**Kick-off memo: dual-arm wafer handling robot**

Our customer rents wafer inspection tools to fabs. The tools move from site to site and run around the clock. The customer needs a robot that swaps wafers between open cassettes and stations, in clean-room air. It is a premium product, at 150 a year.

**Performance**
- 2 kg at each wrist, blade and wafer together.
- Each wrist travels 250 mm both ways from the robot's middle, in a straight line, with its blade's heading fixed.
- Lift 300 mm; lowest wrist face at most 740 mm above the deck; turn 400 degrees.
- Top speeds: wrist 1 m/s, lift 400 mm/s, turn 300 degrees/s.
- Wafer swap at one station in 3 s; repeatability 0.1 mm at the wrist.
- Five million swaps between overhauls.

**Room**
- 370 mm square on the deck. Folded bare arms turn inside a 560 mm circle. Mass under 50 kg.

**Safety and air**
- ISO 14644-1 class 5 around the wafers. Blades earthed.
- A stop keeps the wafers held, and resting wrists sink 1 mm at most. Restart needs no search movement.

**Fixed interfaces**
- Deck: four M8 bolts on a 299 mm square.
- Blade: eight M4 on a 50.8 mm circle, two 3 H7 pin holes on a 43 mm circle, and a 13 mm passage for a vacuum tube and a sensor wire. The customer's blades set the two wafers at different heights.
- Controller: 48 V for DC motors through one eight-contact 8W8 plug; signals, 24 V (1 A) and 5 V (0.6 A) through a 50-pin D-sub; 680 W continuous in all. Lift and turn move together only while the arms rest.
- Vacuum: 0.8 bar, one 1/4 inch tube for each arm.

**Service and making**
- One technician changes an arm on site within an hour.
- We are a precision machine shop. There is no money for moulds or casting dies, and units are built from sub-assemblies on a fitter's bench.

## Design

**Eight power contacts, four motors**

A DC motor needs two contacts, so the plug feeds four motors: lift, turn and one for each arm. Motors at the elbows or wrists have no contacts left, and would add mass where it costs most. Each arm must therefore make its straight line from a single motor.

I size for 2 kg on both wrists, about 25 kg lifted with payloads, and about 0.8 kg m² to turn with the arms folded. The last two are estimates until the first unit is weighed.

**Crossing the middle inside a 560 mm circle**

A straight slide with 250 mm of travel each way needs 500 mm of rail plus its carriage. With an 80 mm carriage that is 580 mm, already outside the circle. Two arms stacked on one axis fold small, but the lower wrist can't cross the upper arm's post.

So two folding arms stand side by side, with their shoulders 55 mm either side of the turn axis. Each has two equal links. With an end radius of 40 mm, the circle allows links of 280 - 55 - 40 = 185 mm. Travel at 90% of full extension needs 250 / 1.8 = 139 mm. I choose 159 mm. Folded, the elbow reaches 55 + 159 + 40 = 254 mm. At 64 degrees of shoulder angle the wrist has moved 318 x sin 64 = 286 mm. The inner links' near ends are 107 mm wide on 110 mm centres, so they pass with 3 mm between them.

**A straight line from belts**

In the inner link a belt runs from a fixed 88-tooth pulley to a 44-tooth elbow hub. In the outer link one runs from 33 to 66 teeth. The elbow turns twice as far as the shoulder, the other way, and the wrist turns back, so the blade keeps its heading.

At the drive's limit of 8.2 N m, a blocked blade puts half of that on the elbow: 4.1 N m / 21.0 mm = 195 N. The 9 mm belt takes 270 N. A 36-tooth hub would ask 238 N and pass too, but its belt's stretch would let the elbow turn half as far again. The 88-tooth pulley is 87 mm over its rim, which is why the inner link is wide at that end.

Each belt run has an idler on an eccentric stud. Turned together, the two tighten the belt; turned against each other, they trim the next joint's angle.

**Shoulder drives inside the column**

A gearhead directly under a shoulder would reach 55 + 25 = 80 mm from the axis, and the column's bore radius is 62 mm. The two 60 W motors with 50:1 strain-wave gearheads therefore hang 29.5 mm off centre inside the column, and 24:40 belts take the torque outward.

- Torque: at the drive's limit of 1.4 A, 4.9 N m at the gearhead x 40/24 = 8.2 N m. The gearhead is rated at 5.4 N m.
- Need: 2 kg x 7.6 m/s² x 0.318 m = 4.8 N m, or about 6.5 N m with the arm's own inertia.
- Speed: 200 degrees/s gives 3.49 x 0.318 = 1.11 m/s at the wrist, with the motor at 2,780 of its 3,500 rpm.
- Tilt: the belt pulls about 42 mm above the gearhead's bearing, which takes 13 N m. At 1.7 A the pull of 311 N would use all of that before any belt tension is added. The limit of 1.4 A keeps the pull to 257 N. Each run is set to 140 N, within 10 N, so the slack one keeps about 140 - 257/2 = 12 N. Both runs together put 280 N x 42 mm = 11.8 N m on the bearing, and 12.6 N m at the most. At 130 N the slack run keeps under 2 N. Both margins are thin, and the effect of heat on the tension must still be calculated.

Every arm joint turns on two angular contact bearings round a hollow stainless post, so the tube and wires pass through its centre. The payload at full reach puts 2 x 9.81 x 0.286 = 5.6 N m on a shoulder. Over 23 mm between bearings that is 244 N each, against 4.2 kN. The arm's own weight, both belts' pull and the preload come on top and aren't added up yet. The preload is there for stiffness.

**Lifting, and holding on**

A screw on the turn axis would fill the column, where the arm drives and lines must go. The lift therefore stands at the back: two 20 mm rails on a milled backbone, with a 16 x 10 ball screw between them. The load hangs about 0.12 m in front of the rails. With both arms and payloads out, the moment is just under 50 N m, or some 300 N on each of four blocks rated at 17.8 kN.

The 200 W motor gives 2π x 0.64 / 0.01 x 0.85 = 340 N. The load weighs 245 N. At 450 mm/s the screw turns at 2,700 rpm.

The load drives the screw back with about 0.35 N m. A 1 N m spring-applied brake is keyed to the screw itself, so it still holds if the motor's belt breaks.

**Turning more than once round**

A 330 W motor, a 36:48 belt and a hollow 50:1 strain-wave reducer turn the column. After the reducer's drag they leave about 23 N m. Reaching speed at 1,500 degrees/s² asks 0.8 x 26.2 = 21 N m; should the head prove heavier, the short peak is 66 N m. At 360 degrees/s the motor runs at its full 4,000 rpm.

A fixed stop would allow less than one turn. Here a pin under the column's hub picks up a floating ring after 170 degrees and carries it about 60 degrees further, to a urethane buffer. With the arms folded, a run into it at full speed brings ½ x 0.8 x 6.28² = 16 J. With them out the inertia is larger, so the controller must then hold the speed down. A flag under the ring trips a sensor for each end first, and a light spring draws the ring back to the middle.

**Seven lines through a turning joint**

Ten lines cross from base to carriage in an energy chain of 38 mm radius. Seven go on through the reducer, inside a still acetal liner, and wind about five turns round a drum in the column. A slip ring would need rotary vacuum seals as well. A coil needs only room. The 15 mm bundle can lie at radii from 32 + 7.5 = 39.5 mm to 62 - 7.5 = 54.5 mm, and it moves between about 40 and 54 mm. That is tight, and its life must be proved.

**Made without moulds**

At 150 a year, plates, links and housings are milled from 6061 plate. Hubs, pulleys and the column are turned. Panels are laser-cut 5052. The four corner posts share one extruded 6063 section, 600 lengths a year, which repays a simple profile die.

The inner link has walls that grow from 3.5 mm at the shoulder to 10 mm at the elbow, a 4 mm floor and R5 inside corners for the cutter. Its hub pilot and far post recess are cut in one set-up, which keeps their distance true. The recess's floor is cut parallel to the link's underside, which keeps the two joint axes parallel. Toothed pieces are hard anodised against wear, and outside pieces are nickel-plated. Motors, reducers, bearings, belts, screw, rails, valves and connectors are bought.

**Bench order and service**

The backbone is built with rails and screw, then bolted to the base. The carriage, turn drive, column and coil follow, then the posts and top plate. The head is assembled apart and held by four screws under its overhang, reached with the lift raised. Only the brake would then hold the load above the technician's hands, so each robot comes with a prop. This is a flat aluminium fork with a 142 mm slot, which slides round the column on the top plate, and two legs of 50 x 20 mm screwed to it. They reach 200 mm above the plate and catch about 5 mm of the column flange on each side, between the screws. The lift is lowered onto them slowly, and the 48 V is cut, before a screw is loosened. The arms are built upward on it, and the panels close last.

With its cover off, an arm comes off whole by the shoulder's ring nut and six screws, which are reached through the fixed pulley. The nut also holds the bearings' preload, so it must be tightened again with care. Its tube and wires end inside the column, so the head must be lifted first to unplug them. All lines to the head also part at a plug plate and an earth tag on the carriage, so the turn belt can be changed with the head in place.

**Against the brief**

- Payload 2 kg each: met by calculation for the motors and inner belts, with the load on the wrist's axis. The outer belts and the shoulder and elbow bearings need a full load sum. The gearheads' tilt, and a blade's overhang on wrist bearings only 8.5 mm apart, are to be tested.
- Wrist travel: met, 286 mm each way, straight and with fixed heading.
- Lift and height: met, 330 mm between limits, lowest wrist face 669 mm.
- Turn: met, 450 degrees.
- Speeds: met by calculation, 1.11 m/s at the folded place, 450 mm/s and 360 degrees/s.
- Swap: three arm moves of 0.47 s and two 20 mm lift steps of 0.27 s make about 2 s, without vacuum switching and settling. This needs blades that reach 55 mm inward to the robot's middle line; straight ones add a turn. To be tested.
- Repeatability: to be tested. The encoders sit on the motors and don't see the belts stretch, so that error at full reach has to be calculated first.
- Five million swaps: to be tested, the coil first.
- Running around the clock: not shown. The arm motors' heat inside the column is to be worked out.
- Moves between sites: not shown. The turn and the arms need transport locks.
- Room: met, 330 mm square and a 508 mm circle.
- Mass: estimated at 40 kg; 10% more would still meet 50 kg.
- Clean air: to be tested. The column has no seal, only a 3 mm gap through which the fan draws air inward. At 450 mm/s the sinking column displaces 6.9 litres/s against it, so the fan's flow must be checked for that.
- Earthed blades: bonded by wire through every joint; resistance to be measured.
- Stop: the vacuum stays on. The valves are normally open and pass it without current; the closed kind would free the wafers in a power cut. Sinking is estimated at 0.7 mm, to be tested. Stopping the turn and the arms is missed: they have no brakes and can coast. Relays must short their three motors through resistors whenever the 48 V is cut; the relays' place, the resistors' size, the run-on and the load on gears and belts have to be worked out and tested.
- Restart: met, all four encoders are absolute over many turns.
- Fixed interfaces: met, with four 9 mm holes on a 299 mm square; eight M4 on 50.8 mm, two 3 H7 holes on 43 mm and a 13 mm bore; 8W8 and 50-pin plugs; two 1/4 inch unions.
- Supply: met for lift and turn together, (5 + 8.4) A x 48 V + 27 W = 670 W of 680 W. Whether the other 10 W hold the resting arms is open until their current is calculated. All four motors at once, with the arms' at their 1.4 A, would take 778 W before the 27 W, so the controller must prevent that. Short peaks are to be tested.
- Arm change within an hour: to be tested.
- Moulds and casting dies: none needed.
- Cost: not costed.

A crossed encoder, harness or motor lead could make an axis run away, so the two plugs of each such pair are keyed differently. On both boards, one encoder header and one harness header have 2.5 mm pitch and their twins 2 mm. The turn and left arm motors have L-coded power and A-coded encoder sockets, the lift and right arm motors T-coded and B-coded ones. Left and right arm motors are therefore separate spares.

One trap remains: some other headers are alike. On the base board these are the two for lamps. On the column board the vacuum switch and the wrist wire share a kind, and for these and the valves left matches right. Crossed valve leads could free the wrong wafer, so before release these headers need keys of their own, and the two vacuum tubes need labels.

**Open points**

The model below doesn't have these changes yet.
- Holding up its release: the motor relays with their resistors, the headers' keys and the tubes' labels.
- Still to be drawn: the transport locks, and the prop, a loose tool that isn't in the model either.

design.py (build123d, millimetres) builds the pieces and their assembly, and ends with product, the parts list, where each made piece names the folder of its shop programs. Its other words: bodies: what moves as one, the first standing still; joins: how the copies of a body hold; joints: a tree, each at 0 in the pose drawn; stops: copies that meet at the end of a range; couples: gears, screws, belts and cables; followers: pushed along until they touch; springs: their two ends; cables: drawn only; order: each copy with the way it comes from, and how far; show: about six seconds of the product at work; stands: false if it is held, hung or bolted down; mounted: what a wall, door or bench holds; yearly: how many are made in a year; spec: the ratings, loads, sizes and flows of such a product; turn: leaves its place by turning; drives: what moves each axis; tools: tool points with their payload. Part 1 of 5:

FILE: design.py
"""Dual-arm wafer handling robot: lift, turn, and two belt-linked arms whose wrists run on straight lines."""

import math
from collections import defaultdict, namedtuple
from contextlib import contextmanager
from itertools import accumulate

from build123d import *


# ---- Pose and travel
LIFT, TURN, LEFT_ANGLE, RIGHT_ANGLE = 95, 8, 42, 37.5  # above the lowest place; degrees from straight back; degrees from folded
STROKE, TURN_RANGE, ARM_RANGE = 334, 225, 64  # from bumper to bumper, which leaves 330 between the limits; the arms reach 90% of full extension each way

# ---- Body
PLATE = 12.7
BASE_W, BASE_R, BOLT_PITCH, BOLT_HOLE, JACK_AT = 330, 16, 299, 9, (156, 133)
BODY_W, BODY_H, CORNER_R, TOP_EDGE_R, COLUMN_HOLE = 305, 546, 44.5, 4, 146
CORNER = BODY_W / 2 - CORNER_R  # centre of each corner's round
CEILING = BODY_H - PLATE
POST_H, POST_SCREW_R, EYE_AT = CEILING - PLATE, 32.5, 119
POST_WALL, POST_RIB_R, POST_RIB_W, POST_EAR = 7, 27.5, 10, 11
PANEL_T, PANEL_W, PANEL_Z = 2.66, 215.4, (13, 531.8)
PANEL_SCREW_X, PANEL_SCREW_Z = 101.6, (33, 272, 511)
WINDOW_W, WINDOW_TOP, WINDOW_STEP, VACUUM_AT = 93, 84, (-65, 50.5), [(-56, 41), (-56, 22.5)]
FAN_Z, FAN_W, FAN_T, FAN_PITCH, FAN_BORE, FAN_HUB, FAN_GUARD_T = 65, 92, 25, 82.5, 88.2, 37, 1.6

# ---- Connector plate; the cut-outs and screw pitches are those of D-sub shells C and D (IEC 60807)
SHEET, BEND_R = PANEL_T, 3
PLUG_FACE, PLUG_PLATE_X, PLUG_PLATE_TOP, PLUG_FOOT = -149.5, (-70, 52), 92, 22
PLUG_RELIEF_X, PLUG_RELIEF_Z = (-46, -44), (1, 6.5)  # the foot ends short of the vacuum unions
DSub = namedtuple("DSub", "z flange pitch shell rear")
POWER_PLUG, SIGNAL_PLUG = DSub(41, (69.3, 12.5), 63.5, (55.4, 8.3), (57.7, 10.7)), DSub(65, (66.9, 15.4), 61.1, (52.8, 11), (55.3, 13.6))
PLUG_PLAY, JACK_SLOT = 1.4, 3.2  # the rear shells pass through the plate; the jack screws' holes open into the cut-outs
LAMPS_AT, LAMP_HOLE, BULKHEAD_HOLE = [(38.5, 68), (38.5, 60)], 4.4, 12.2
PLUG_PLATE_SCREWS = [(-34, PLUG_FACE + 15), (42, PLUG_FACE + 15)]

# ---- Toothed belts with the low-backlash GT tooth
# A tooth is a crown and two flanks, each flank struck from an offset beyond the tooth's middle; line is the pitch line's height over the land.
Form = namedtuple("Form", "name pitch line back depth crown flank offset root newtons")  # newtons: working pull for each mm of width
GT3, GT5 = Form("3GT", 3, 0.38, 0.89, 1.14, 0.85, 1.52, 0.61, 0.25, 30), Form("5GT", 5, 0.57, 1.31, 1.93, 1.44, 2.54, 1.03, 0.51, 40)
TOOTH_PLAY, TOOTH_STOCK, TOOTH_LEAD_IN = 0.01, 0.1, 0.8  # a groove is the belt's tooth and this play a side; the blank is turned so much over the tips
Belt = namedtuple("Belt", "form width face length")  # face: of its pulleys; length: on the pitch line
LIFT_BELT, TURN_BELT, DRIVE_BELT = Belt(GT3, 9, 9.4, 540), Belt(GT3, 9, 9.4, 375), Belt(GT5, 12, 12.6, 290)
INNER_BELT, OUTER_BELT = Belt(GT3, 9, 9.4, 531), Belt(GT3, 6, 6.6, 474)
MOTOR_TEETH, TURN_TEETH, DRIVE_TEETH, SHOULDER_HUB_TEETH = 36, 48, 24, 40
SHOULDER_TEETH, ELBOW_HUB_TEETH, ELBOW_TEETH, WRIST_TEETH = 88, 44, 33, 66  # 2:1, then 1:2
# Each run of a link's belt has an idler on an eccentric stud. Turned together they take up 1.5 or more each way; turned against each other they trim the far hub's angle.
IDLER_BEARING, IDLER_X, IDLER_Z, IDLER_THROW = (10, 22, 10), 80, 9.7, 2
IDLER_FOOT, IDLER_TOP, IDLER_SLOT, CLIP_GROOVE = 16, 23, (1.8, 1.2), (9.6, 1.1)  # the groove is that of DIN 471, 10
PULLEY_FLANGE, PULLEY_HALF, PULLEY_TOP, PULLEY_SET_Z = 38, 6.35, 13.85, 10.1  # bought 36-tooth pulley, from the belt's middle
SHAFT_D, SHAFT_FLAT = 10, 0.5

# ---- Lift
SEAT_Y, BACKBONE_W, BACKBONE_T, RAIL_SHOULDER, CHANNEL_W, CHANNEL_Y = 130, 144, 19.05, 3, 62, 141.5
BACKBONE_BACK, BACKBONE_TOP = SEAT_Y - RAIL_SHOULDER + BACKBONE_T, CEILING - 0.5  # the top plate lies on the sawn posts, and only dowels reach the backbone
BACKBONE_SCREWS, BACKBONE_PINS = [(-39, 137), (39, 137)], [(-64, 138), (64, 138)]
BACKBONE_WINDOW, BACKBONE_WINDOW_Z, BACKBONE_ARCH = (44, 110), (145, 275, 405), (50, 32)
RAIL_X, RAIL_Z, RAIL_L, RAIL_W, RAIL_H, RAIL_PITCH, RAIL_HOLES, RAIL_SINK = 55, 275, 500, 20, 17.5, 60, 9, 8.5
GUIDE_H, GUIDE_W, GUIDE_L, GUIDE_HOLES, GUIDE_Z = 30, 44, 77.5, (32, 36), (67, 145)
RingNut = namedtuple("RingNut", "d pitch outside height slots slot_w slot_depth")
SCREW_Y, SCREW_LEAD, SCREW_Z, LOCK_NUT = 120.5, 10, (68, 484), RingNut(12, 1, 21, 7.6, 4, 3, 1.5)
FIXED_BEARING, FLOATING_BEARING = (12, 28, 8), (10, 26, 8)
LIFT_BELT_Z, LIFT_MOTOR_X = 24, -92  # the belt passes under the screw's bearing block
BLOCK_W, BLOCK_FRONT, BLOCK_Z, BLOCK_SCREW_X, BLOCK_PIN_X = 60, 101, (48, 68), 14, 26
CAP_SIZE, CAP_T, CAP_SCREWS, CAP_NIP = (52, 34), 3.04, (42, 20), 0.1  # the bearings stand proud of their block, so the cap clamps them
BRACKET_FRONT, BRACKET_T, BRAKE_Z, BRAKE_D, BRAKE_L, BRAKE_PCD = 92, PLATE, 495, 56, 32, 48
BRIDGE_SIZE, BRIDGE_TOP, BRIDGE_DECK, BRIDGE_GAP, BRIDGE_SCREWS = (64, 82), 46, 8, 60, (40, 71)
NUT_Z, NUT_PCD, NUT_ANGLES, NUT_BLOCK_W, NUT_BLOCK_H, NUT_BLOCK_BACK = 93, 38, (0, 45, 135, 180, 225, 315), 56, 51, 140
NUT_BLOCK_SCREWS = [(x, z) for x in (-21, 21) for z in (126, 137)]
Bumper = namedtuple("Bumper", "d height")
BUMPER, BUMPER_STUD, BUMPERS_AT = Bumper(25, 15), (6, 6), [(-58, 93), (58, 93)]  # a run into them at full speed, 5.3 J, squeezes them 2.7; all else has 3.8 of room
SENSOR_PITCH, SENSOR_FOOT, LIMIT_AT = 19, 3, (77.45, 75)
FLAG_T, FLAG_REACH, FLAG_SCREW_Z = 0.91, 5, (75, 155)  # the limits trip 1.5 before the bumpers
# The brake's and the upper limit's cables are clipped along the base and up the backbone's right edge, behind all that moves.
CLIP_D, CLIP_W, CLIP_T, CLIP_REACH = 6, 10, 1.2, 11
FLOOR_CLIPS, BACKBONE_CLIP_Y, BACKBONE_CLIP_Z = [(111, -10), (111, 100)], 134, range(100, 501, 100)
Servo = namedtuple("Servo", "flange plate can length pilot pitch shaft reach sockets")  # sockets: the angles of those for power and encoder
LIFT_SERVO = Servo(60, 7, 54, 125, 50, 49.5, SHAFT_D, 30, (0, 90))
TURN_SERVO = Servo(72, 7, 70, 98, 50, 58, SHAFT_D, 30, (-105, -75))
ARM_SERVO = Servo(40, 5, 38, 90, 22, 32.5, 6, 14, (0, 180))
SOCKET_BACK, SOCKET_THREAD, PLUG_OUTLET = 32, (3, 9), (24, 0, 20)  # M12 sockets (IEC 61076-2), so far from a motor's rear; where the lead leaves an angled plug

# ---- Carriage, at its lowest place
CARRIAGE_BACK = SEAT_Y - GUIDE_H
CARRIAGE_FRONT, CARRIAGE_W = CARRIAGE_BACK - PLATE, 154
CARRIAGE_Z, CARRIAGE_NOTCH, CARRIAGE_ARCH = (PLATE + BUMPER.height, CEILING - BUMPER.height - STROKE), (65, 143.5), (90, 10)
TABLE_T, TABLE_TOP, TABLE_HALF, TABLE_GROOVE, TABLE_PLAY, TABLE_SCREW_X = 19.05, 119, 75, 2, 0.2, (-66, -20, 20, 66)
TABLE_UNDER = TABLE_TOP - TABLE_T
TABLE_MIDDLE = TABLE_TOP - TABLE_T / 2
TABLE_WING, TABLE_WING_Y, TABLE_NOTCH, TABLE_LOBE, TABLE_CORNER_R = 109, (-44, -3, 42), (-77, 35), (42, 161), 7
TURN_MOTOR_ANGLE, TURN_MOTOR_Z, TURN_BELT_Z, TURN_MOTOR_RELIEF = -45, 105, 77.2, 8  # at the top of the stroke its cap enters the top plate
GUSSET_X, GUSSET_TOP_Y, GUSSET_BACK_Z = 55, (35, 62), (58, 76)
REDUCER_BODY, REDUCER_FLANGE, REDUCER_PCD, REDUCER_OUT, REDUCER_OUT_PCD, REDUCER_IN, REDUCER_IN_PCD = 90, 115, 102, 76, 57, 42, 35.5
REDUCER_OUT_Z, REDUCER_IN_Z = TABLE_TOP + 21, TABLE_TOP - 34.5
# The hub's pin meets the ring's lug after 170 degrees and takes the ring along: at 227 a steel flag under the ring's ear covers that end's sensor, and at 229.8 the lug meets a buffer.
STOP_RING_R, STOP_RING_T, STOP_SWING, LUG_ANGLE, LUG_W, LUG_R, LUG_H, LUG_ROOT_R = (57.7, 66.5), 9.8, 60, -75, 14, 86, 21, 2.5
EAR_ANGLE, EAR_W, EAR_R, EAR_SEAT, TURN_FLAG_ROOT, TURN_FLAG_SCREWS = 119, 19, 77, (26, 2.8), 58.5, [(63.5, -5), (63.5, 5)]
STOP_PIN, STOP_PIN_R, STOP_PIN_DEPTH = (8, 20), 62, 13
KEEPER, KEEPER_R, KEEPER_ANGLES = (5, 10), 69.2, (12, 198)  # their heads only hold the ring down
BUFFER, BUFFER_R, BUFFER_Z = Bumper(20, 30), 78, 10.5  # a run into one at full speed, 16 J, squeezes it 10.5 with 3.1 kN
BUFFER_BLOCK, BUFFER_BLOCK_R, BUFFER_SINK, BUFFER_SCREWS = (24, 20, 23), 5, 3, [(-6.5, 0), (6.5, 0)]
TURN_LIMIT_R, TURN_LIMIT_SWING, TURN_LIMIT_GAP, TURN_LIMIT_SINK, SENSOR_L = 73, 57.2, 0.3, 9, 26  # the flag passes 0.44 over a sensor, and 0.8 if the ring lifts; 1.2 is assured
# A spring draws the ring back to the middle, so it stays on the pin: 0.2 N m at the end against 0.08 of friction, and 90 mJ to get there against the 27 of the hardest knock.
Spring = namedtuple("Spring", "wire outer coils free")
RING_SPRING, ANCHOR_ANGLE, RING_ANCHOR_R, TABLE_ANCHOR_R = Spring(0.5, 8, 28, 28.5), 124, 71, 99
RING_ANCHOR_L, TABLE_ANCHOR_L, ANCHOR_D, ANCHOR_NECK, ANCHOR_HEAD, ANCHOR_HEAD_D = 8, 18, 5, (3, 1.6), 2, 8  # the groove's middle lies a head under the top; the head is wider than the spring's loop
HUB_D, HUB_LIP, HUB_UNDER, HUB_WEB, HUB_TOP, HUB_RIM, HUB_BORE = 144, (88, 139.3), 141, 151, 164, 106, 38
# The liner stands between a bearing in the hub and a dowelled bracket, which keep it within 0.2 of the middle of the reducer's 29 bore.
LINER_BEARING, LINER_SEAT, LINER_PLAY, JOURNAL_PLAY, LINER_BORE, LINER_FLANGE, LINER_TOP = (30, 42, 7), 27, 0.1, 0.02, 24, (46, 8), 169
LINER_BRACKET_X, LINER_BRACKET_W, LINER_BRACKET_H, LINER_BRACKET_T, LINER_BRACKET_FOOT = (-63, 20), 40, 40, 8, 15
LINER_BRACKET_SCREW_Y, LINER_BRACKET_PIN_Y, LINER_EARTH = 7.5, 16, (-36, 0)
# The coil lies on the drum's tray. Its radius runs from 40 to 54 over the whole turn, so no line flexes tighter than 7.9 diameters.
DRUM_D, DRUM_BORE, DRUM_HOLE, DRUM_TOP, DRUM_CONE, DRUM_PILOT, TRAY_D, TRAY_T = 64, 55, 26, 251, 3, 1, 119, 4
DRUM_WINDOW, DRUM_SILL, DRUM_PCD, DRUM_SCREW_ANGLES = (32, 16), 0.3, 38, (70, 180, 290)
BUNDLE_D, BUNDLE_BEND, COIL_TURNS, COIL_RISE, COIL_LEAD, COIL_ENTRY = 15, 19, 5, 82, 30, -16  # the lead is the level stretch that is tied at each end
COIL_R, COIL_START = BUNDLE_BEND * (1 + math.sqrt(2)), COIL_ENTRY + 45
# Every line to the head parts at the plug plate, so the turn belt comes off with the head in place. No two plugs are alike, and each passes the liner.
PLUG_SHEET, PLUG_SHEET_Y, PLUG_SHEET_Z, PLUG_SHEET_WING, PLUG_SHEET_SCREWS = 1.9, 36, (34, 78), (56, 56), [(-15, 72), (15, 72)]
Joiner = namedtuple("Joiner", "y z angle poles")  # wire-to-wire, two rows of 3 mm pitch
JOINERS = {"Left harness": Joiner(28, 54, -90, 10), "Right harness": Joiner(-28, 54, 90, 12), "Arm power": Joiner(0, 42, 0, 6), "Turn limit": Joiner(48, 45, -90, 4)}
JOINER_H, JOINER_ENDS, JOINER_PLAY, TUBE_UNIONS, TUBE_UNION_D, TUBE_UNION_ENDS = 7, (-11, 14), 0.3, {"left": (16, 42), "right": (-16, 42)}, 10, (-16, 10)
BOARD_T, BASE_BOARD, BASE_BOARD_AT, BASE_BOARD_HOLES, STANDOFF_H = 1.6, (110, 64), (70, -80), (100, 54), 8
EARTH_AT, TAG_T, TAG_EAR = (-7.5, -96), 0.5, 8
Socket = namedtuple("Socket", "x y pins series", defaults=["PH"])  # JST, keyed; the controller's is a boxed header. The brake's is the only VH, so nothing else takes its plug.
SOCKET_H = {"PH": 6, "XH": 7, "VH": 10.9}
BASE_SOCKETS = {"controller": Socket(-8, -22, 26), "turn limit": Socket(-44, 14, 4), "left harness": Socket(-35, 12, 10), "right harness": Socket(-25, 12, 10, "XH"), "turn encoder": Socket(-15, 16, 5),
                "lower limit": Socket(39, 20, 3), "upper limit": Socket(48, 14, 3, "XH"), "brake": Socket(38, 7, 2, "VH"), "fan": Socket(48, 3, 2, "XH"),
                "left lamp": Socket(48, -7, 2), "right lamp": Socket(48, -16, 2), "lift encoder": Socket(-42, -10, 5, "XH")}

# ---- The way of the moving lines: a covered trench under the lift belt, then an energy chain to the carriage
LANES = {"left tube": 4, "right tube": 4, "left motor": 4, "right motor": 4, "turn motor": 5.5, "earth": 2, "turn limit": 3, "left harness": 5.5, "right harness": 5.5, "turn encoder": 4}
LANE_GAP, LOOP_X, LOOP_Y = 0.7, -114, (84, 8)  # the middle of the chain's fixed and of its moving leg
CHAIN, CHAIN_ROOM, CHAIN_PITCH, CHAIN_LINKS, CHAIN_Z = (57, 15), (50, 10.3), 20, 16, 270  # the height of the fixed end's screws
CHAIN_END, CHAIN_HOLES, CHAIN_COMB = (20, 16), (-18, 0, 18), 9  # an end link, above and below its screws
FIXED_END_SCREWS, MOVING_END_SCREWS = CHAIN_HOLES[::2], CHAIN_HOLES[:2]
TRENCH, TRENCH_W, TRENCH_DEPTH, TRENCH_R = [(-10, -78), (-10, 13), (LOOP_X, 13), (LOOP_X, 90)], 52, 6, 16
CABLE_COVER, CABLE_COVER_AT, CABLE_COVER_SCREWS = (76, 72), (-49, 13), [(-81, -18), (-56, -18), (-68, 44), (-18, 44)]
CABLE_GUIDE_TOP, CABLE_GUIDE_SIDES, CABLE_GUIDE_LIP, CABLE_GUIDE_FOOT, CABLE_GUIDE_TIES = 470, (60, 460), 18, (36, 24), (100, 180)
CABLE_GUIDE_Y, CABLE_GUIDE_HALF, CABLE_GUIDE_NECK, TIE_X, TIE_HOLE = LOOP_Y[0] + CHAIN[1] / 2, CHAIN[0] / 2, 30, 19, 4
CABLE_GUIDE_SCREWS = [(LOOP_X + x, CABLE_GUIDE_Y + 15) for x in (-11, 11)]

# ---- Column and shoulder housing; heights in the head are from the housing's underside
COLUMN_D, HEAD_Z, SKIRT_GAP = 140, 550, 0.2
COLUMN_Z = (159, HEAD_Z - SKIRT_GAP)
COLUMN_BORE, COLUMN_PILOT, COLUMN_PILOT_L, COLUMN_PCD = 124, 124.5, 6, 132  # both ends are held by screws along the wall
SHOULDER_X, HOUSING_END_R, HOUSING_MID_R, HOUSING_H, HOUSING_EDGE_R, LID_TOP = 55, 48.5, 71, 31, 1, 40.5
# The column's flange lies inside the housing's skirt. Four screws under the overhang and the plugs free the head; its drive belts are then tightened from below
SKIRT_WALL, HOUSING_UNDER, COLUMN_FLANGE_HALF, COLUMN_FLANGE_BORE, COLUMN_FLANGE_R = 2.3, 8, 77, 121, 8
COLUMN_SCREW_ANGLES, HEAD_SCREW_AT, HEAD_PIN, HEAD_PIN_ANGLE, HEAD_PIN_PROUD, HEAD_PIN_LEAD_IN = (-48, -16, 16, 48), (40, 75), (4, 20), 32, 3, 0.6
HOUSING_FLOOR, HOUSING_ROOM_R, LID_ROOM_TOP, LID_HOLE, LID_SCREW_R, HOUSING_EARTH = 15, (36, 57), 36, 69.5, 41.75, (47, -22)
COLLAR_D, COLLAR_Z = 92, (41, 48.5)
COLLAR_WEB, COLLAR_BORE, COLLAR_PLAY = 46, 69, 0.1  # the collar is only a spacer: the link above it centres on the hub
ARM_STOP_R, ARM_STOP_ANGLE, ARM_STOP_GROOVE = 41, ARM_RANGE + 2, (5.6, 4.5)  # a pin stands in the housing, locates the lid and runs in a groove under the collar
ARM_STOP_PIN, ARM_STOP_DEPTH, LID_PIN_PLAY = (5, 20), 6, 0.1
SHOULDER_BEARING, SHOULDER_BEARING_Z = (30, 42, 7), (21, 44)
SHOULDER_POST_D, SHOULDER_POST_PCD, SHOULDER_POST_FLANGE, SHOULDER_POST_BORE = 54, 43, (14, 20), 18
SHOULDER_HUB_D, SHOULDER_HUB_PCD, SHOULDER_PILOT, DRIVER_HOLE = 68, 56, 48, 8
GEARHEAD_W, GEARHEAD_L, GEARHEAD_PITCH, GEARHEAD_PILOT, GEARHEAD_SET_Z = 50, 45, 38, 40, -36
GEARHEAD_OUT, GEARHEAD_OUT_PCD, GEARHEAD_OUT_Z, GEARHEAD_Y, GEARHEAD_FACE = 30, 22, 8, 29.5, 2
DRIVE_EARS, DRIVE_SCREW_PITCH, DRIVE_SLOT, ADJUST = (78, 28), (64, 16), 44, 4
HANGER_Y, HANGER_LEGS, HANGER_FOOT, HANGER_BOTTOM, HANGER_SCREWS = -11, (30, 44), 19, -222, [(-37, 2.5), (37, 2.5)]
HANGER_TAIL, HANGER_TOE, HANGER_NECK, HANGER_TIE_Y = (38, 52), 30, (10, 14), (3, 13)  # the coil's upper end is tied under the tail's toe
COLUMN_BOARD, COLUMN_BOARD_Z, COLUMN_BOARD_HOLES = (80, 72), -184, (70, 62)
COLUMN_SOCKETS = {"harness": Socket(17, -24, 10), "encoder": Socket(22, 25, 5), "wrist": Socket(7, 25, 3), "vacuum": Socket(25, 12, 3), "valve": Socket(24, 0, 2)}  # each side
RIGHT_SERIES = {"harness": "XH", "encoder": "XH"}  # on the right side, so that these two can't be crossed with the left's
HANGER_SHOULDER = COLUMN_BOARD_Z + COLUMN_BOARD[1] / 2
MANIFOLD, MANIFOLD_Z, VALVE_X, PORT_Y, MANIFOLD_SCREWS = (56, 34, 16), -175, 14, 6.5, [(-4.5, 3), (4.5, 3)]
VALVE, VALVE_SCREWS = (15, 32, 30), [(-5.3, -12), (5.3, 12)]

# ---- Links; heights from each link's underside
LINK, LINK_GAP, COVER_T, EDGE_R = 159, 1.5, 6.35, 2
LINK_WALL, LINK_FLOOR, COVER_SKIN, COVER_BOSS_R, ROOM_CORNER_R, FAR_SCREW_X = 3.5, 4, 2.5, 4.3, 5, 123
Link = namedtuple("Link", "near_r far_r height opening screw_r screw_angle boss_r far_screw_y far_screw_l pilot pcd screw")
INNER = Link(53.5, 40, 36, 29.75, 47.5, 49, 3.3, 38.6, 25, SHOULDER_PILOT, SHOULDER_HUB_PCD, 4)
OUTER = Link(40, 40, 28, 33.5, 34.3, 65, 4.3, 35.6, 20, 38, 48, 3)
OUTER_Z = INNER.height + LINK_GAP
ARM_BEARING, ELBOW_BEARING_Z, WRIST_BEARING_Z = (20, 32, 7), (10, 33.5), (10, 18.5)
ARM_POST_D, ARM_POST_PCD, ARM_POST_FLANGE, ARM_POST_BORE, CABLE_WAY = 40, 30, (3, 9.3), 14, (8, 8)
TEETH_Z, PULLEY_RIM, KEY_Z, KEY_SIZE = 10, 1.2, 8.5, (3, 10)
SHOULDER_NUT_Z, SHOULDER_NUT, ARM_NUT = 16.4, RingNut(30, 1.5, 38, 5, 6, 4, 1.8), RingNut(20, 1, 27, 3.5, 4, 3, 1.5)
SEAT_PLAY = 0.02  # the thin outer rings slide into their seats, on retaining compound that cures under the preload; the inner rings slide onto h6 posts and are clamped
PRELOAD = 0.01  # each flush pair stands back to back, its spacer ground so much shorter than its own hub's shoulder: the nut closes that gap, with 200 N (280 in a shoulder)
LINK_EARTH = (56, 0)
ELBOW_HUB_D, WRIST_HUB_D, WRIST_PILOT, WRIST_SCREW_PCD = 58, 65, 36, 43
FLANGE_D, FLANGE_Z, FLANGE_PCD, FLANGE_BORE, FLANGE_SKIN = 66, (23.5, 31), 50.8, 13, 1.5

# ---- Fasteners and fits
COARSE = {3: 0.5, 4: 0.7, 5: 0.8, 6: 1}
CLEARANCE = {3: 3.4, 4: 4.5, 5: 5.5, 6: 6.6}
CAP_HEAD = {3: (5.5, 2.5), 4: (7, 3), 5: (8.5, 4), 6: (10, 5)}  # diameter, key
COUNTERBORE = {3: 6, 4: 7.5, 5: 10, 6: 11}
SUNK_HEAD = {3: (6.72, 2), 4: (8.96, 2.5), 5: (11.2, 3)}
BUTTON_HEAD = {3: (5.7, 1.65, 2), 4: (7.6, 2.2, 2.5), 5: (9.5, 2.75, 3)}
CLINCH_HOLE = 4.2
TAP_ROOM, REAM_STOCK, REAM_ROOM = 1.6, 0.2, 0.6  # pitches under a blind thread; what a reamer takes, and the depth under it
SLIP, LEAD_IN = 0.03, 0.4  # play of a spigot on its diameter; chamfer of seats and spigots
TIGHT, EASY = 0.02, 0.02  # the hole that holds a dowel is reamed so much smaller, and that of the piece which comes off it so much larger

UP, DOWN, FRONT, BACK, LEFT, RIGHT = (0, 0, 1), (0, 0, -1), (0, -1, 0), (0, 1, 0), (-1, 0, 0), (1, 0, 0)
STANDING, HANGING = (Align.CENTER, Align.CENTER, Align.MIN), (Align.CENTER, Align.CENTER, Align.MAX)


# ---- Patterns

def polar(r, angle, centre=(0, 0)):
    return centre[0] + r * math.cos(math.radians(angle)), centre[1] + r * math.sin(math.radians(angle))


def circle_of(d, count, start=0, centre=(0, 0)):
    return [polar(d / 2, start + 360 * k / count, centre) for k in range(count)]


def corners_of(w, h, centre=(0, 0)):
    return [(centre[0] + x * w / 2, centre[1] + y * h / 2) for x in (-1, 1) for y in (-1, 1)]


def turned_by(points, *angles):
    return [polar(math.hypot(x, y), math.degrees(math.atan2(y, x)) + a) for a in angles for x, y in points]


def at(points, z):
    return [(x, y, z) for x, y in points]


def facing(points, way=UP):
    """A place at each point, with its z along way."""
    return [Plane(p, z_dir=way).location for p in points]


def upright(y):
    """The place of a plate that stands at y and looks to the front: its own y is the height."""
    return Plane.XZ.offset(-y).location


QUARTERS = (0, 90, 180, 270)
LEVELLING_SCREWS = turned_by([JACK_AT, JACK_AT[::-1]], *QUARTERS)
POST_SCREWS = [polar(POST_SCREW_R, a) for a in (0, 45, 90)]
CORNER_SCREWS = turned_by([(CORNER + x, CORNER + y) for x, y in POST_SCREWS], *QUARTERS)
PANEL_SCREWS = [(x, z) for x in (-PANEL_SCREW_X, PANEL_SCREW_X) for z in PANEL_SCREW_Z]
FAN_SCREWS = corners_of(FAN_PITCH, FAN_PITCH, (0, FAN_Z))
RAIL_SCREWS = [(x, RAIL_Z + (k - RAIL_HOLES // 2) * RAIL_PITCH) for x in (-RAIL_X, RAIL_X) for k in range(RAIL_HOLES)]
GUIDES = [(x, z) for z in GUIDE_Z for x in (-RAIL_X, RAIL_X)]
GUIDE_SCREWS = [p for c in GUIDES for p in corners_of(*GUIDE_HOLES, c)]
SUPPORT_Z = (sum(BLOCK_Z) / 2, BRAKE_Z - BRACKET_T / 2)
SUPPORT_SCREWS, SUPPORT_PINS = ([(s * x, z) for z in SUPPORT_Z for s in (-1, 1)] for x in (BLOCK_SCREW_X, BLOCK_PIN_X))
BRAKE_SCREWS = circle_of(BRAKE_PCD, 3, 30)
NUT_SCREWS = [polar(NUT_PCD / 2, a) for a in NUT_ANGLES]
LIMIT_SCREWS = [(LIMIT_AT[0] + s * SENSOR_PITCH / 2, LIMIT_AT[1]) for s in (-1, 1)]
TABLE_SCREWS = [(x, TABLE_MIDDLE) for x in TABLE_SCREW_X]
GUSSET_BACK_SCREWS = [(s * GUSSET_X, z) for s in (-1, 1) for z in GUSSET_BACK_Z]
GUSSET_TOP_SCREWS = [(s * GUSSET_X, y) for s in (-1, 1) for y in GUSSET_TOP_Y]
KEEPERS, EAR = [polar(KEEPER_R, a) for a in KEEPER_ANGLES], EAR_ANGLE - LUG_ANGLE
TURN_LIMITS = [polar(TURN_LIMIT_R, EAR_ANGLE + s * (TURN_LIMIT_SWING + math.degrees(math.asin(EAR_W / 2 / TURN_LIMIT_R)))) for s in (-1, 1)]
RING_ANCHOR, TABLE_ANCHOR = polar(RING_ANCHOR_R, ANCHOR_ANGLE - LUG_ANGLE), polar(TABLE_ANCHOR_R, ANCHOR_ANGLE)
SPRING_FITTED = TABLE_ANCHOR_R - RING_ANCHOR_R + ANCHOR_NECK[0] + RING_SPRING.wire
LINER_BRACKET_SCREWS, LINER_BRACKET_PINS = ([(LINER_BRACKET_X[0] + LINER_BRACKET_FOOT / 2, s * y) for s in (-1, 1)] for y in (LINER_BRACKET_SCREW_Y, LINER_BRACKET_PIN_Y))
DRUM_SCREWS, TRAY_TIE_ANGLES = [polar(DRUM_PCD / 2, a) for a in DRUM_SCREW_ANGLES], [COIL_START + k * COIL_LEAD / 6 for k in (1, 5)]
TRAY_TOP = LINER_TOP - DRUM_PILOT + TRAY_T
COIL_Z = (TRAY_TOP + BUNDLE_D / 2, TRAY_TOP + BUNDLE_D / 2 + COIL_RISE)
HANGER_TOE_Z = COIL_Z[1] + BUNDLE_D / 2 - HEAD_Z
BUFFER_BLOCKS = [Rot(0, 0, LUG_ANGLE + s * STOP_SWING) * Location((BUFFER_R, s * (LUG_W / 2 + BUFFER.height + BUFFER_BLOCK[1] / 2)), 90 - 90 * s) for s in (-1, 1)]
BUFFER_BLOCK_SCREWS = [tuple((place * Pos(p)).position)[:2] for place in BUFFER_BLOCKS for p in BUFFER_SCREWS]
STOP_PIN_AT, HUB_PIN, HUB_SCREWS = polar(STOP_PIN_R, LUG_ANGLE + 180), [polar(COLUMN_PCD / 2, LUG_ANGLE)], circle_of(COLUMN_PCD, 8, LUG_ANGLE + 22.5)
COLUMN_SCREWS, HEAD_PINS = turned_by([polar(COLUMN_PCD / 2, a) for a in COLUMN_SCREW_ANGLES], 0, 180), circle_of(COLUMN_PCD, 2, HEAD_PIN_ANGLE)
SHOULDERS = turned_by([(SHOULDER_X, 0)], 0, 180)
HEAD_SCREWS = turned_by([polar(HEAD_SCREW_AT[0], s * HEAD_SCREW_AT[1], SHOULDERS[0]) for s in (-1, 1)], 0, 180)
LID_SCREWS = turned_by([polar(LID_SCREW_R, a, SHOULDERS[0]) for a in (-50, 50)], 0, 180)
SHOULDER_POST_SCREWS, SHOULDER_POST_PIN = circle_of(SHOULDER_POST_PCD, 4, 45), [(SHOULDER_POST_PCD / 2, 0)]
ARM_POST_SCREWS, ARM_POST_PIN = circle_of(ARM_POST_PCD, 4, 45), [(ARM_POST_PCD / 2, 0)]
ARM_STOPS = turned_by([(SHOULDER_X + ARM_STOP_R, 0)], 0, 180)
WRIST_SCREWS, WRIST_PINS, BLADE_PINS = circle_of(WRIST_SCREW_PCD, 4), circle_of(WRIST_SCREW_PCD, 2, 45), circle_of(WRIST_SCREW_PCD, 2, 135)
WRIST_HUB_PIN = WRIST_PINS[:1]  # the pilot centres the flange and one dowel sets its angle
VALVES = [(-VALVE_X, 0), (VALVE_X, 0)]
MANIFOLD_VALVE_SCREWS = [(v + x, y) for v, _ in VALVES for x, y in VALVE_SCREWS]


def shifted(points, centre):
    return [(x + centre[0], y + centre[1]) for x, y in points]


def cover_screws(link):
    """The two screws that show at the near end, and the two that come from below at the far end."""
    return [polar(link.screw_r, 180 + s * link.screw_angle) for s in (-1, 1)], [(FAR_SCREW_X, s * link.far_screw_y) for s in (-1, 1)]


# ---- Belt geometry

def pitch_r(teeth, form=GT3):
    return teeth * form.pitch / (2 * math.pi)


def tip_r(teeth, form=GT3):
    return round(pitch_r(teeth, form) - form.line, 2)


def blank_r(teeth, form=GT3):
    return tip_r(teeth, form) + TOOTH_STOCK


def tooth_centres(form, land=0):
    """The centres of the crown and of one flank, for a tooth that hangs from x = land toward -x."""
    crown = Vector(land - form.depth + form.crown, 0)
    return crown, crown + Vector(math.sqrt((form.flank - form.crown) ** 2 - form.offset ** 2), -form.offset)


def groove_arcs(teeth, form, cutter_r=0):
    """A groove that lies along x, from -y to +y: each arc's start, end and centre, and whether it bends left. With a cutter's radius, the way of its middle."""
    tip, (crown, flank) = tip_r(teeth, form), tooth_centres(form, tip_r(teeth, form))
    ring, gap = tip - form.root, form.flank + TOOTH_PLAY + form.root
    corner = Vector(polar(ring, math.degrees(math.atan2(flank.Y, flank.X) + math.acos((flank.length ** 2 + ring ** 2 - gap ** 2) / (2 * flank.length * ring)))))
    half = [flank + (crown - flank).normalized() * (form.flank + TOOTH_PLAY - cutter_r), corner + (flank - corner).normalized() * (form.root + cutter_r), corner * ((tip + cutter_r) / ring)]
    ends = [(p.X, -p.Y) for p in half[::-1]] + [(p.X, p.Y) for p in half]
    centres = [(corner.X, -corner.Y), (flank.X, -flank.Y), (crown.X, 0), (flank.X, flank.Y), (corner.X, corner.Y)]
    return list(zip(ends, ends[1:], centres, (True, False, False, False, True)))


def toothed_outline(teeth, form, groove=0):
    """A pulley's section, with a groove at that angle: the belt's own tooth, and rounded tips."""
    arcs = groove_arcs(teeth, form)
    ends = turned_by([arcs[0][0], *(end for _, end, _, _ in arcs)], *(groove + 360 * k / teeth for k in range(teeth)))
    radii = [*(math.dist(start, centre) * (-1 if left else 1) for start, _, centre, left in arcs), -tip_r(teeth, form)] * teeth
    with BuildLine(mode=Mode.PRIVATE) as outline:
        add([RadiusArc(a, b, r, mode=Mode.PRIVATE) for a, b, r in zip(ends, ends[1:] + ends[:1], radii)])
    return outline.wire()


def belt_runs(wheels):
    """Anticlockwise round wheels (x, y, pitch radius; negative behind the belt): each straight's heading and length, and the angle on the next wheel."""
    pairs = list(zip(wheels, wheels[1:] + wheels[:1]))
    gaps = [math.dist(a[:2], b[:2]) for a, b in pairs]
    headings = [math.atan2(b[1] - a[1], b[0] - a[0]) + math.asin((a[2] - b[2]) / gap) for (a, b), gap in zip(pairs, gaps)]
    wraps = [math.copysign((math.copysign(1, b[2]) * (after - before)) % math.tau, b[2]) for (a, b), before, after in zip(pairs, headings, headings[1:] + headings[:1])]
    return [(a, b, heading, math.sqrt(gap ** 2 - (a[2] - b[2]) ** 2), wrap) for (a, b), heading, gap, wrap in zip(pairs, headings, gaps, wraps)]


def belt_length(wheels):
    return sum(straight + b[2] * wrap for _, b, _, straight, wrap in belt_runs(wheels))


def on_wheel(wheel, heading, out):
    return wheel[0] + (wheel[2] + out) * math.sin(heading), wheel[1] - (wheel[2] + out) * math.cos(heading)


def belt_point(runs, along, out):
    """The point that lies so far along the belt and so far outside its pitch line."""
    while True:
        for a, b, heading, straight, wrap in runs:
            if along < straight:
                x, y = on_wheel(a, heading, out)
                return x + along * math.cos(heading), y + along * math.sin(heading)
            if along < straight + b[2] * wrap:
                return on_wheel(b, heading + (along - straight) / b[2], out)
            along -= straight + b[2] * wrap


def first_tooth(wheels, form, angle):
    """How far along the belt its first tooth lies, when the first wheel has a groove at that angle."""
    return wheels[0][2] * (math.radians(angle + 90) - belt_runs(wheels)[0][2]) % form.pitch + form.pitch


def meshed(wheels, form, angle):
    """The angle of a groove of the other toothed wheel, when the first has one at that angle."""
    along = first_tooth(wheels, form, angle)
    for _, wheel, heading, straight, wrap in belt_runs(wheels):
        if wheel[2] > 0:
            return math.degrees(heading + (along - straight) / wheel[2]) - 90
        along -= straight + wheel[2] * wrap


def tight(layout, length, slack, taut):
    """The wheels of layout(setting) at the setting which takes up a belt of that length."""
    for _ in range(40):
        middle = (slack + taut) / 2
        slack, taut = (middle, taut) if belt_length(layout(middle)) < length else (slack, middle)
    return layout(middle)


def motor_drive(driven, driving, belt):
    return tight(lambda x: [(0, 0, pitch_r(driven, belt.form)), (x, 0, pitch_r(driving, belt.form))], belt.length, 40, 300)


def link_drive(near, far, belt):
    idler = -IDLER_BEARING[1] / 2 - belt.form.back
    return tight(lambda y: [(0, 0, pitch_r(near)), (IDLER_X, -y, idler), (LINK, 0, pitch_r(far)), (IDLER_X, y, idler)], belt.length, 30, 14)


LIFT_WHEELS, TURN_WHEELS = motor_drive(MOTOR_TEETH, MOTOR_TEETH, LIFT_BELT), motor_drive(TURN_TEETH, MOTOR_TEETH, TURN_BELT)
DRIVE_WHEELS = motor_drive(SHOULDER_HUB_TEETH, DRIVE_TEETH, DRIVE_BELT)
INNER_WHEELS, OUTER_WHEELS = link_drive(SHOULDER_TEETH, ELBOW_HUB_TEETH, INNER_BELT), link_drive(ELBOW_TEETH, WRIST_TEETH, OUTER_BELT)
LIFT_CENTRES, TURN_CENTRES, DRIVE_CENTRES = LIFT_WHEELS[1][0], TURN_WHEELS[1][0], DRIVE_WHEELS[1][0]
LIFT_MOTOR_ANGLE, DRIVE_ANGLE = -math.degrees(math.acos(LIFT_MOTOR_X / LIFT_CENTRES)), 180 - math.degrees(math.asin(GEARHEAD_Y / DRIVE_CENTRES))
LIFT_MOTOR_AT, TURN_MOTOR_AT = polar(LIFT_CENTRES, LIFT_MOTOR_ANGLE, (0, SCREW_Y)), polar(TURN_CENTRES, TURN_MOTOR_ANGLE)
ARM_MOTOR_AT = polar(DRIVE_CENTRES, DRIVE_ANGLE, SHOULDERS[0])
ELBOW_HUB_GROOVE, WRIST_GROOVE = meshed(INNER_WHEELS, GT3, 0), meshed(OUTER_WHEELS, GT3, 0)  # the hubs' teeth are in phase when the arm is folded
BRIDGE_BASE_SCREWS = shifted(turned_by(corners_of(*BRIDGE_SCREWS), LIFT_MOTOR_ANGLE), LIFT_MOTOR_AT)
TURN_MOTOR_SCREWS = shifted(turned_by(corners_of(TURN_SERVO.pitch, TURN_SERVO.pitch), TURN_MOTOR_ANGLE), TURN_MOTOR_AT)
GEARHEAD_SCREWS, DRIVE_SCREWS = corners_of(GEARHEAD_PITCH, GEARHEAD_PITCH), corners_of(*DRIVE_SCREW_PITCH)
DRIVE_BELT_Z = SHOULDER_BEARING_Z[0] + DRIVE_BELT.face / 2


def idlers(wheels):
    return [(x, y) for x, y, r in wheels if r < 0]


def idler_screws(wheels):
    return shifted(idlers(wheels), (IDLER_THROW, 0))


# ---- Features; way points out of the metal. Each hole goes into the hole table, for the shop.

Hole = namedtuple("Hole", "kind point way d depth through pitch")
hole_table = []


def hollow(points, d, depth, way=UP):
    with Locations(*facing(points, way)):
        Cylinder(d / 2, depth, align=HANGING, mode=Mode.SUBTRACT)


def hole(kind, points, d, depth, way, through=False, pitch=0):
    hole_table.extend(Hole(kind, p, way, d, depth, through, pitch) for p in points)
    hollow(points, d, depth, way)


def funnel(kind, points, d, depth, way):
    """A 90 degree mouth, d across."""
    hole_table.extend(Hole(kind, p, way, d, depth, False, 0) for p in points)
    with Locations(*facing(points, way)):
        Cone(d / 2 - depth, d / 2, depth, align=HANGING, mode=Mode.SUBTRACT)


def drill(points, d, depth, way=UP, through=True):
    hole("drill", points, d, depth, way, through)
    if not through:
        with Locations(*[place * Pos(0, 0, -depth) for place in facing(points, way)]):
            Cone(0, d / 2, 0.3 * d, align=HANGING, mode=Mode.SUBTRACT)


def tap(points, d, depth, way=UP, through=False, pitch=None):
    """A thread at its major diameter; a blind one has its tap drill deeper."""
    pitch = pitch or COARSE[d]
    hole("tap", points, d, depth, way, through, pitch)
    if not through:
        hollow(points, d - pitch, depth + TAP_ROOM * pitch, way)


def ream(points, d, depth, way=UP, through=False):
    hole("ream", points, d, depth, way, through)
    if not through:
        hollow(points, round(d - REAM_STOCK, 1), depth + REAM_ROOM, way)


def counterbore(points, screw, sink, depth, way=UP):
    hole("counterbore", points, COUNTERBORE[screw], sink, way)
    drill(points, CLEARANCE[screw], depth, way)


def countersink(points, screw, depth, way=UP, below=0):
    head = SUNK_HEAD[screw][0] + 2 * below
    funnel("countersink", points, head, head / 2 - 1, way)
    drill(points, CLEARANCE[screw], depth, way)


def seat(points, d, depth, way=UP, through=True):
    """A bore with a lead-in."""
    hole("seat", points, d, depth, way, through)
    funnel("lead-in", points, d + 2 * LEAD_IN, LEAD_IN, way)


def recess(points, d, depth, way=UP, through=False):
    hole("recess", points, d, depth, way, through)


def disc(d, low, high, centre=(0, 0), mode=Mode.ADD):
    with Locations((*centre, low)):
        Cylinder(d / 2, high - low, align=STANDING, mode=mode)


def block(xs, ys, zs, mode=Mode.ADD):
    with Locations((sum(xs) / 2, sum(ys) / 2, sum(zs) / 2)):
        Box(*(abs(b - a) for a, b in (xs, ys, zs)), mode=mode)


def chamfered(profile):
    """The corners of a turned profile (radius, height); a third number chamfers that corner."""
    corners = []
    for before, (r, z, *size), after in zip(profile[-1:] + profile[:-1], profile, profile[1:] + profile[:1]):
        steps = [(p, size[0] / math.dist(p[:2], (r, z))) for p in (before, after)] if size else [(before, 0)]
        corners += [(r + (p[0] - r) * t, z + (p[1] - z) * t) for p, t in steps]
    return corners


def turn(profile, mode=Mode.ADD):
    revolve(Face(Wire.make_polygon([(r, 0, z) for r, z in chamfered(profile)])), Axis.Z, mode=mode)


def sleeve(bore, d, low, high, edge=LEAD_IN):
    return [(bore / 2, low, edge), (d / 2, low, edge), (d / 2, high, edge), (bore / 2, high, edge)]


def cut_teeth(teeth, low, face, groove=0, form=GT3):
    waste = Face(Wire.make_circle(blank_r(teeth, form) + TOOTH_STOCK), [toothed_outline(teeth, form, groove)])
    extrude(waste.moved(Pos(0, 0, low)), face, dir=UP, mode=Mode.SUBTRACT)


def cut_slots(points, width, angle, low, high, travel=ADJUST):
    with BuildSketch(Plane.XY.offset(low)) as slots:
        with Locations(*points):
            SlotCenterToCenter(travel, width, rotation=angle)
    extrude(slots.sketch, high - low, dir=UP, mode=Mode.SUBTRACT)


def cut_keyseat(shaft_d, z, size=KEY_SIZE):
    with BuildSketch(Plane.YZ.offset(shaft_d / 2 - 0.6 * size[0])) as keyseat:
        with Locations((0, z)):
            SlotOverall(size[1], size[0], rotation=90)
    extrude(keyseat.sketch, size[0], dir=RIGHT, mode=Mode.SUBTRACT)


def hexagon(flats, low, high, mode=Mode.ADD):
    with BuildSketch(Plane.XY.offset(low)) as outline:
        RegularPolygon(flats / 2, 6, major_radius=False)
    extrude(outline.sketch, high - low, dir=UP, mode=mode)


def hull(*circles):
    """The outline round circles (x, radius) that lie along x."""
    with BuildSketch() as outline:
        for x, r in circles:
            with Locations((x, 0)):
                Circle(r)
        for (a, r), (b, s) in zip(circles, circles[1:]):
            n = (r - s) / (b - a)
            m = math.sqrt(1 - n * n)
            Polygon((a + r * n, -r * m), (b + s * n, -s * m), (b + s * n, s * m), (a + r * n, r * m), align=None)
    return outline.sketch


def angle_section(first, second, t, r=BEND_R):
    """The section of a sheet bent square: its outer corner at the origin, its legs along +x and +y."""
    with BuildSketch() as section:
        Polygon((0, 0), (first, 0), (first, t), (t, t), (t, second), (0, second), align=None)
        fillet(section.vertices().sort_by_distance((t, t, 0))[0], r)
        fillet(section.vertices().sort_by_distance((0, 0, 0))[0], r + t)
    return section.sketch


def d_shape(w, h, r=2.4):
    """A D-sub's outline, w over its rounded corners: flanks at 10 degrees, the wide side up."""
    with BuildSketch() as outline:
        Trapezoid(w + 2 * r * (1 / math.tan(math.radians(40)) - 1), h, 80, rotation=180)
        fillet(outline.vertices(), r)
    return outline.sketch

# ---- Body

def trench_outline():
    (x0, y0), (_, y), (x1, _), (_, y1), h = *TRENCH, TRENCH_W / 2
    with BuildSketch() as outline:
        Polygon((x0 - h, y0), (x0 + h, y0), (x0 + h, y + h), (x1 + h, y + h), (x1 + h, y1), (x1 - h, y1), (x1 - h, y - h), (x0 - h, y - h), align=None)
        fillet([v for v in outline.vertices() if y0 < v.Y < y1], TRENCH_R)
        fillet([v for v in outline.vertices() if not y0 + 1 < v.Y < y1 - 1], TRENCH_DEPTH - 1)
    return outline.sketch


def make_base_plate():
    with BuildPart() as plate:
        with BuildSketch():
            RectangleRounded(BASE_W, BASE_W, BASE_R)
        extrude(amount=PLATE)
        extrude(trench_outline().moved(Pos(0, 0, PLATE)), TRENCH_DEPTH, dir=DOWN, mode=Mode.SUBTRACT)
        drill(at(corners_of(BOLT_PITCH, BOLT_PITCH), PLATE), BOLT_HOLE, PLATE)
        tap(at(LEVELLING_SCREWS, PLATE), 6, PLATE, through=True)
        counterbore(at(CORNER_SCREWS, 0), 5, 5.3, PLATE, DOWN)
        counterbore(at(BACKBONE_SCREWS, 0), 6, 6.5, PLATE, DOWN)
        ream(at(BACKBONE_PINS, PLATE), 5 + EASY, PLATE, through=True)
        tap(at(BUMPERS_AT, PLATE), BUMPER_STUD[0], PLATE, through=True)
        tap(at(BRIDGE_BASE_SCREWS, PLATE), 5, PLATE, through=True)
        tap(at([*PLUG_PLATE_SCREWS, *CABLE_GUIDE_SCREWS, *FLOOR_CLIPS, EARTH_AT], PLATE), 4, PLATE, through=True)
        tap(at(LIMIT_SCREWS + CABLE_COVER_SCREWS + corners_of(*BASE_BOARD_HOLES, BASE_BOARD_AT), PLATE), 3, PLATE, through=True)
    return plate.part


def make_top_plate():
    with BuildPart() as plate:
        with BuildSketch():
            RectangleRounded(BODY_W, BODY_W, CORNER_R)
        extrude(amount=PLATE)
        fillet(plate.edges().group_by(Axis.Z)[-1], TOP_EDGE_R)
        seat([(0, 0, PLATE)], COLUMN_HOLE, PLATE)
        counterbore(at(CORNER_SCREWS, PLATE), 5, 5.3, PLATE)
        tap(at(corners_of(2 * EYE_AT, 2 * EYE_AT), PLATE), 5, PLATE, through=True)  # for lifting eyes
        ream(at(BACKBONE_PINS, 0), 5 + EASY, 6.5, DOWN)
        recess([(*TURN_MOTOR_AT, 0)], TURN_SERVO.can + ADJUST, TURN_MOTOR_RELIEF, DOWN)
        tap(at(BUMPERS_AT, 0), BUMPER_STUD[0], BUMPER_STUD[1] + 1.5, DOWN)
        tap(at(LIMIT_SCREWS, 0), 3, 6, DOWN)
    return plate.part


def post_section():
    seat_at = CORNER_R - PANEL_T
    with BuildSketch() as section:
        Circle(CORNER_R)
        Circle(CORNER_R - POST_WALL, mode=Mode.SUBTRACT)
        Rectangle(CORNER_R, CORNER_R, align=Align.MIN, mode=Mode.INTERSECT)
        Polygon((POST_RIB_R, -POST_EAR), (seat_at, -POST_EAR), (seat_at, POST_RIB_W / 2), (POST_RIB_R, POST_RIB_W / 2), align=None)
        Polygon((-POST_EAR, POST_RIB_R), (POST_RIB_W / 2, POST_RIB_R), (POST_RIB_W / 2, seat_at), (-POST_EAR, seat_at), align=None)
        with Locations(polar((POST_RIB_R + seat_at) / 2, 45)):
            Rectangle(seat_at - POST_RIB_R, POST_RIB_W, rotation=45)
        fillet([v for v in section.vertices() if math.hypot(v.X, v.Y) < CORNER_R - POST_WALL + 0.1], 2.5)
    return section.sketch


def post_panel_holes():
    """The panels' threads in the two ears: (points, way)."""
    seat_at, along = CORNER_R - PANEL_T, PANEL_SCREW_X - CORNER
    return [([(seat_at, along, z - PLATE) for z in PANEL_SCREW_Z], RIGHT), ([(along, seat_at, z - PLATE) for z in PANEL_SCREW_Z], BACK)]


def make_corner_post():
    with BuildPart() as post:
        extrude(post_section(), POST_H, dir=UP)
        tap(at(POST_SCREWS, POST_H), 5, 10)
        tap(at(POST_SCREWS, 0), 5, 10, DOWN)
        for points, way in post_panel_holes():
            tap(points, 3, 7, way)
    return post.part


def panel_outline(kind):
    with BuildSketch() as outline:
        with Locations((0, sum(PANEL_Z) / 2)):
            Rectangle(PANEL_W, PANEL_Z[1] - PANEL_Z[0])
        if kind == "front":
            RectangleRounded(WINDOW_W, 2 * WINDOW_TOP, 1.5, mode=Mode.SUBTRACT)
            RectangleRounded(-WINDOW_STEP[0], 2 * WINDOW_STEP[1], 3, align=(Align.MAX, Align.CENTER), mode=Mode.SUBTRACT)
        if kind == "fan":
            with Locations((0, FAN_Z)):
                Circle(FAN_BORE / 2, mode=Mode.SUBTRACT)
            with Locations(*FAN_SCREWS):
                Circle(CLEARANCE[4] / 2, mode=Mode.SUBTRACT)
    return outline.sketch


def panel(kind):
    with BuildPart() as sheet:
        extrude(panel_outline(kind), PANEL_T, dir=UP)
        drill(at(PANEL_SCREWS, PANEL_T), CLEARANCE[3], PANEL_T)
        countersink(at(PANEL_SCREWS[kind == "front":], PANEL_T), 3, PANEL_T)  # the front's first hole takes the earth screw
    return sheet.part


def make_plain_panel():
    return panel("plain")


def make_front_panel():
    return panel("front")


def make_fan_panel():
    return panel("fan")


def jack_screws(plug):
    return [(s * plug.pitch / 2, plug.z) for s in (-1, 1)]


def connector_cutouts():
    with BuildSketch() as cutouts:
        for plug in (POWER_PLUG, SIGNAL_PLUG):
            with Locations((0, plug.z)):
                add(d_shape(*(side + PLUG_PLAY for side in plug.rear)))
                SlotCenterToCenter(plug.pitch, JACK_SLOT)
        with Locations(*LAMPS_AT):
            Circle(LAMP_HOLE / 2)
        with Locations(*VACUUM_AT):
            Circle(BULKHEAD_HOLE / 2)
    return cutouts.sketch


def make_connector_plate():
    left, right = PLUG_PLATE_X
    with BuildPart() as plate:
        with BuildSketch(Plane.YZ.offset(left)):
            add(angle_section(PLUG_FOOT, PLUG_PLATE_TOP - PLATE, SHEET))
        extrude(amount=right - left)
        block((left, PLUG_RELIEF_X[1]), (0, PLUG_FOOT), (0, PLUG_RELIEF_Z[1]), Mode.SUBTRACT)
        block((left, PLUG_RELIEF_X[0]), (0, SHEET), PLUG_RELIEF_Z)
        with BuildSketch(Plane.XZ):
            with Locations((0, -PLATE)):
                add(connector_cutouts())
        extrude(amount=-SHEET, mode=Mode.SUBTRACT)
        drill(at(shifted(PLUG_PLATE_SCREWS, (0, -PLUG_FACE)), SHEET), CLEARANCE[4], SHEET)
    return plate.part


def make_cable_guide():
    """A channel that backs the chain's fixed leg over the whole stroke."""
    (low, high), (foot_w, foot_l), half = (z - PLATE for z in CABLE_GUIDE_SIDES), CABLE_GUIDE_FOOT, CABLE_GUIDE_HALF
    with BuildPart() as guide:
        with BuildSketch(Plane((-foot_w / 2, 0, 0), x_dir=BACK, z_dir=RIGHT)):
            add(angle_section(foot_l, low, SHEET))
        extrude(amount=foot_w)
        block((-half, half), (0, SHEET), (CABLE_GUIDE_NECK - PLATE, CABLE_GUIDE_TOP - PLATE))
        with BuildSketch(Plane.XY.offset(low)):
            with Locations(Location((half + BEND_R + SHEET, SHEET), 180)):
                add(angle_section(half, CABLE_GUIDE_LIP + SHEET, SHEET))
            mirror(about=Plane.YZ)
        extrude(amount=high - low, dir=UP)
        drill(at(shifted(CABLE_GUIDE_SCREWS, (-LOOP_X, -CABLE_GUIDE_Y)), SHEET), CLEARANCE[4], SHEET)
        drill([(x, 0, CHAIN_Z - PLATE) for x in FIXED_END_SCREWS], CLEARANCE[3], SHEET, FRONT)
        drill([(s * TIE_X, 0, z - PLATE) for s in (-1, 1) for z in CABLE_GUIDE_TIES], TIE_HOLE, SHEET, FRONT)
    return guide.part


def make_cable_cover():
    with BuildPart() as cover:
        with BuildSketch():
            RectangleRounded(*CABLE_COVER, 4)
        extrude(amount=FLAG_T)
        drill([(x - CABLE_COVER_AT[0], y - CABLE_COVER_AT[1], FLAG_T) for x, y in CABLE_COVER_SCREWS], CLEARANCE[3], FLAG_T)
    return cover.part


def circuit_board(size, holes):
    with BuildPart() as board:
        Box(*size, BOARD_T, align=STANDING)
        drill(at(corners_of(*holes), BOARD_T), 3.2, BOARD_T)
    return board.part


def make_base_board():
    return circuit_board(BASE_BOARD, BASE_BOARD_HOLES)


def make_column_board():
    return circuit_board(COLUMN_BOARD, COLUMN_BOARD_HOLES)


# ---- Lift

def make_backbone():
    back, floor, inside = SEAT_Y - BACKBONE_BACK, SEAT_Y - CHANNEL_Y, RAIL_X - RAIL_W / 2
    with BuildPart() as spine:
        block((-BACKBONE_W / 2, BACKBONE_W / 2), (PLATE, BACKBONE_TOP), (back, 0))
        block((-inside, inside - 0.3), (PLATE, BACKBONE_TOP), (0, RAIL_SHOULDER))  # the left rail lies against its shoulder; the right one is lined up to it
        block((-CHANNEL_W / 2, CHANNEL_W / 2), (0, BODY_H), (floor, RAIL_SHOULDER), Mode.SUBTRACT)
        with BuildSketch(Plane.XY.offset(back)):
            with Locations(*[(0, z) for z in BACKBONE_WINDOW_Z]):
                RectangleRounded(*BACKBONE_WINDOW, 10)
            with Locations((0, CEILING)):
                RectangleRounded(CHANNEL_W - 2, 2 * (CEILING - BRAKE_Z), 8)  # room for the brake
            with Locations((0, PLATE)):
                RectangleRounded(BACKBONE_ARCH[0], 2 * BACKBONE_ARCH[1], 8)  # the belt and its pulley's set screws are reached through here
        extrude(amount=BACKBONE_T, mode=Mode.SUBTRACT)
        tap(at(RAIL_SCREWS, 0), 5, -back, through=True)
        countersink(at(SUPPORT_SCREWS, back), 5, floor - back, DOWN)
        ream(at(SUPPORT_PINS, floor), 3 - TIGHT, floor - back, through=True)
        tap([(x, PLATE, SEAT_Y - y) for x, y in BACKBONE_SCREWS], 6, 15.5, FRONT)
        tap([(BACKBONE_W / 2, z, SEAT_Y - BACKBONE_CLIP_Y) for z in BACKBONE_CLIP_Z], 4, 8, RIGHT)
        for end, way in ((PLATE, FRONT), (BACKBONE_TOP, BACK)):
            ream([(x, end, SEAT_Y - y) for x, y in BACKBONE_PINS], 5 - TIGHT, 6, way)
    return spine.part


def support_holes(z):
    """Two screws and two dowels hold each of the ball screw's supports to the backbone."""
    tap([(s * BLOCK_SCREW_X, CHANNEL_Y - SCREW_Y, z) for s in (-1, 1)], 5, 8.7, BACK)
    ream([(s * BLOCK_PIN_X, CHANNEL_Y - SCREW_Y, z) for s in (-1, 1)], 3 + EASY, 4.5, BACK)


def make_bearing_block():
    height = BLOCK_Z[1] - BLOCK_Z[0] - CAP_NIP
    with BuildPart() as support:
        block((-BLOCK_W / 2, BLOCK_W / 2), (BLOCK_FRONT - SCREW_Y, CHANNEL_Y - SCREW_Y), (0, height))
        recess([(0, 0, height)], 24, height, through=True)
        seat([(0, 0, height)], FIXED_BEARING[1], 2 * FIXED_BEARING[2] - CAP_NIP, through=False)
        tap(at(corners_of(*CAP_SCREWS), height), 3, 6)
        support_holes(SUPPORT_Z[0] - BLOCK_Z[0])
    return support.part
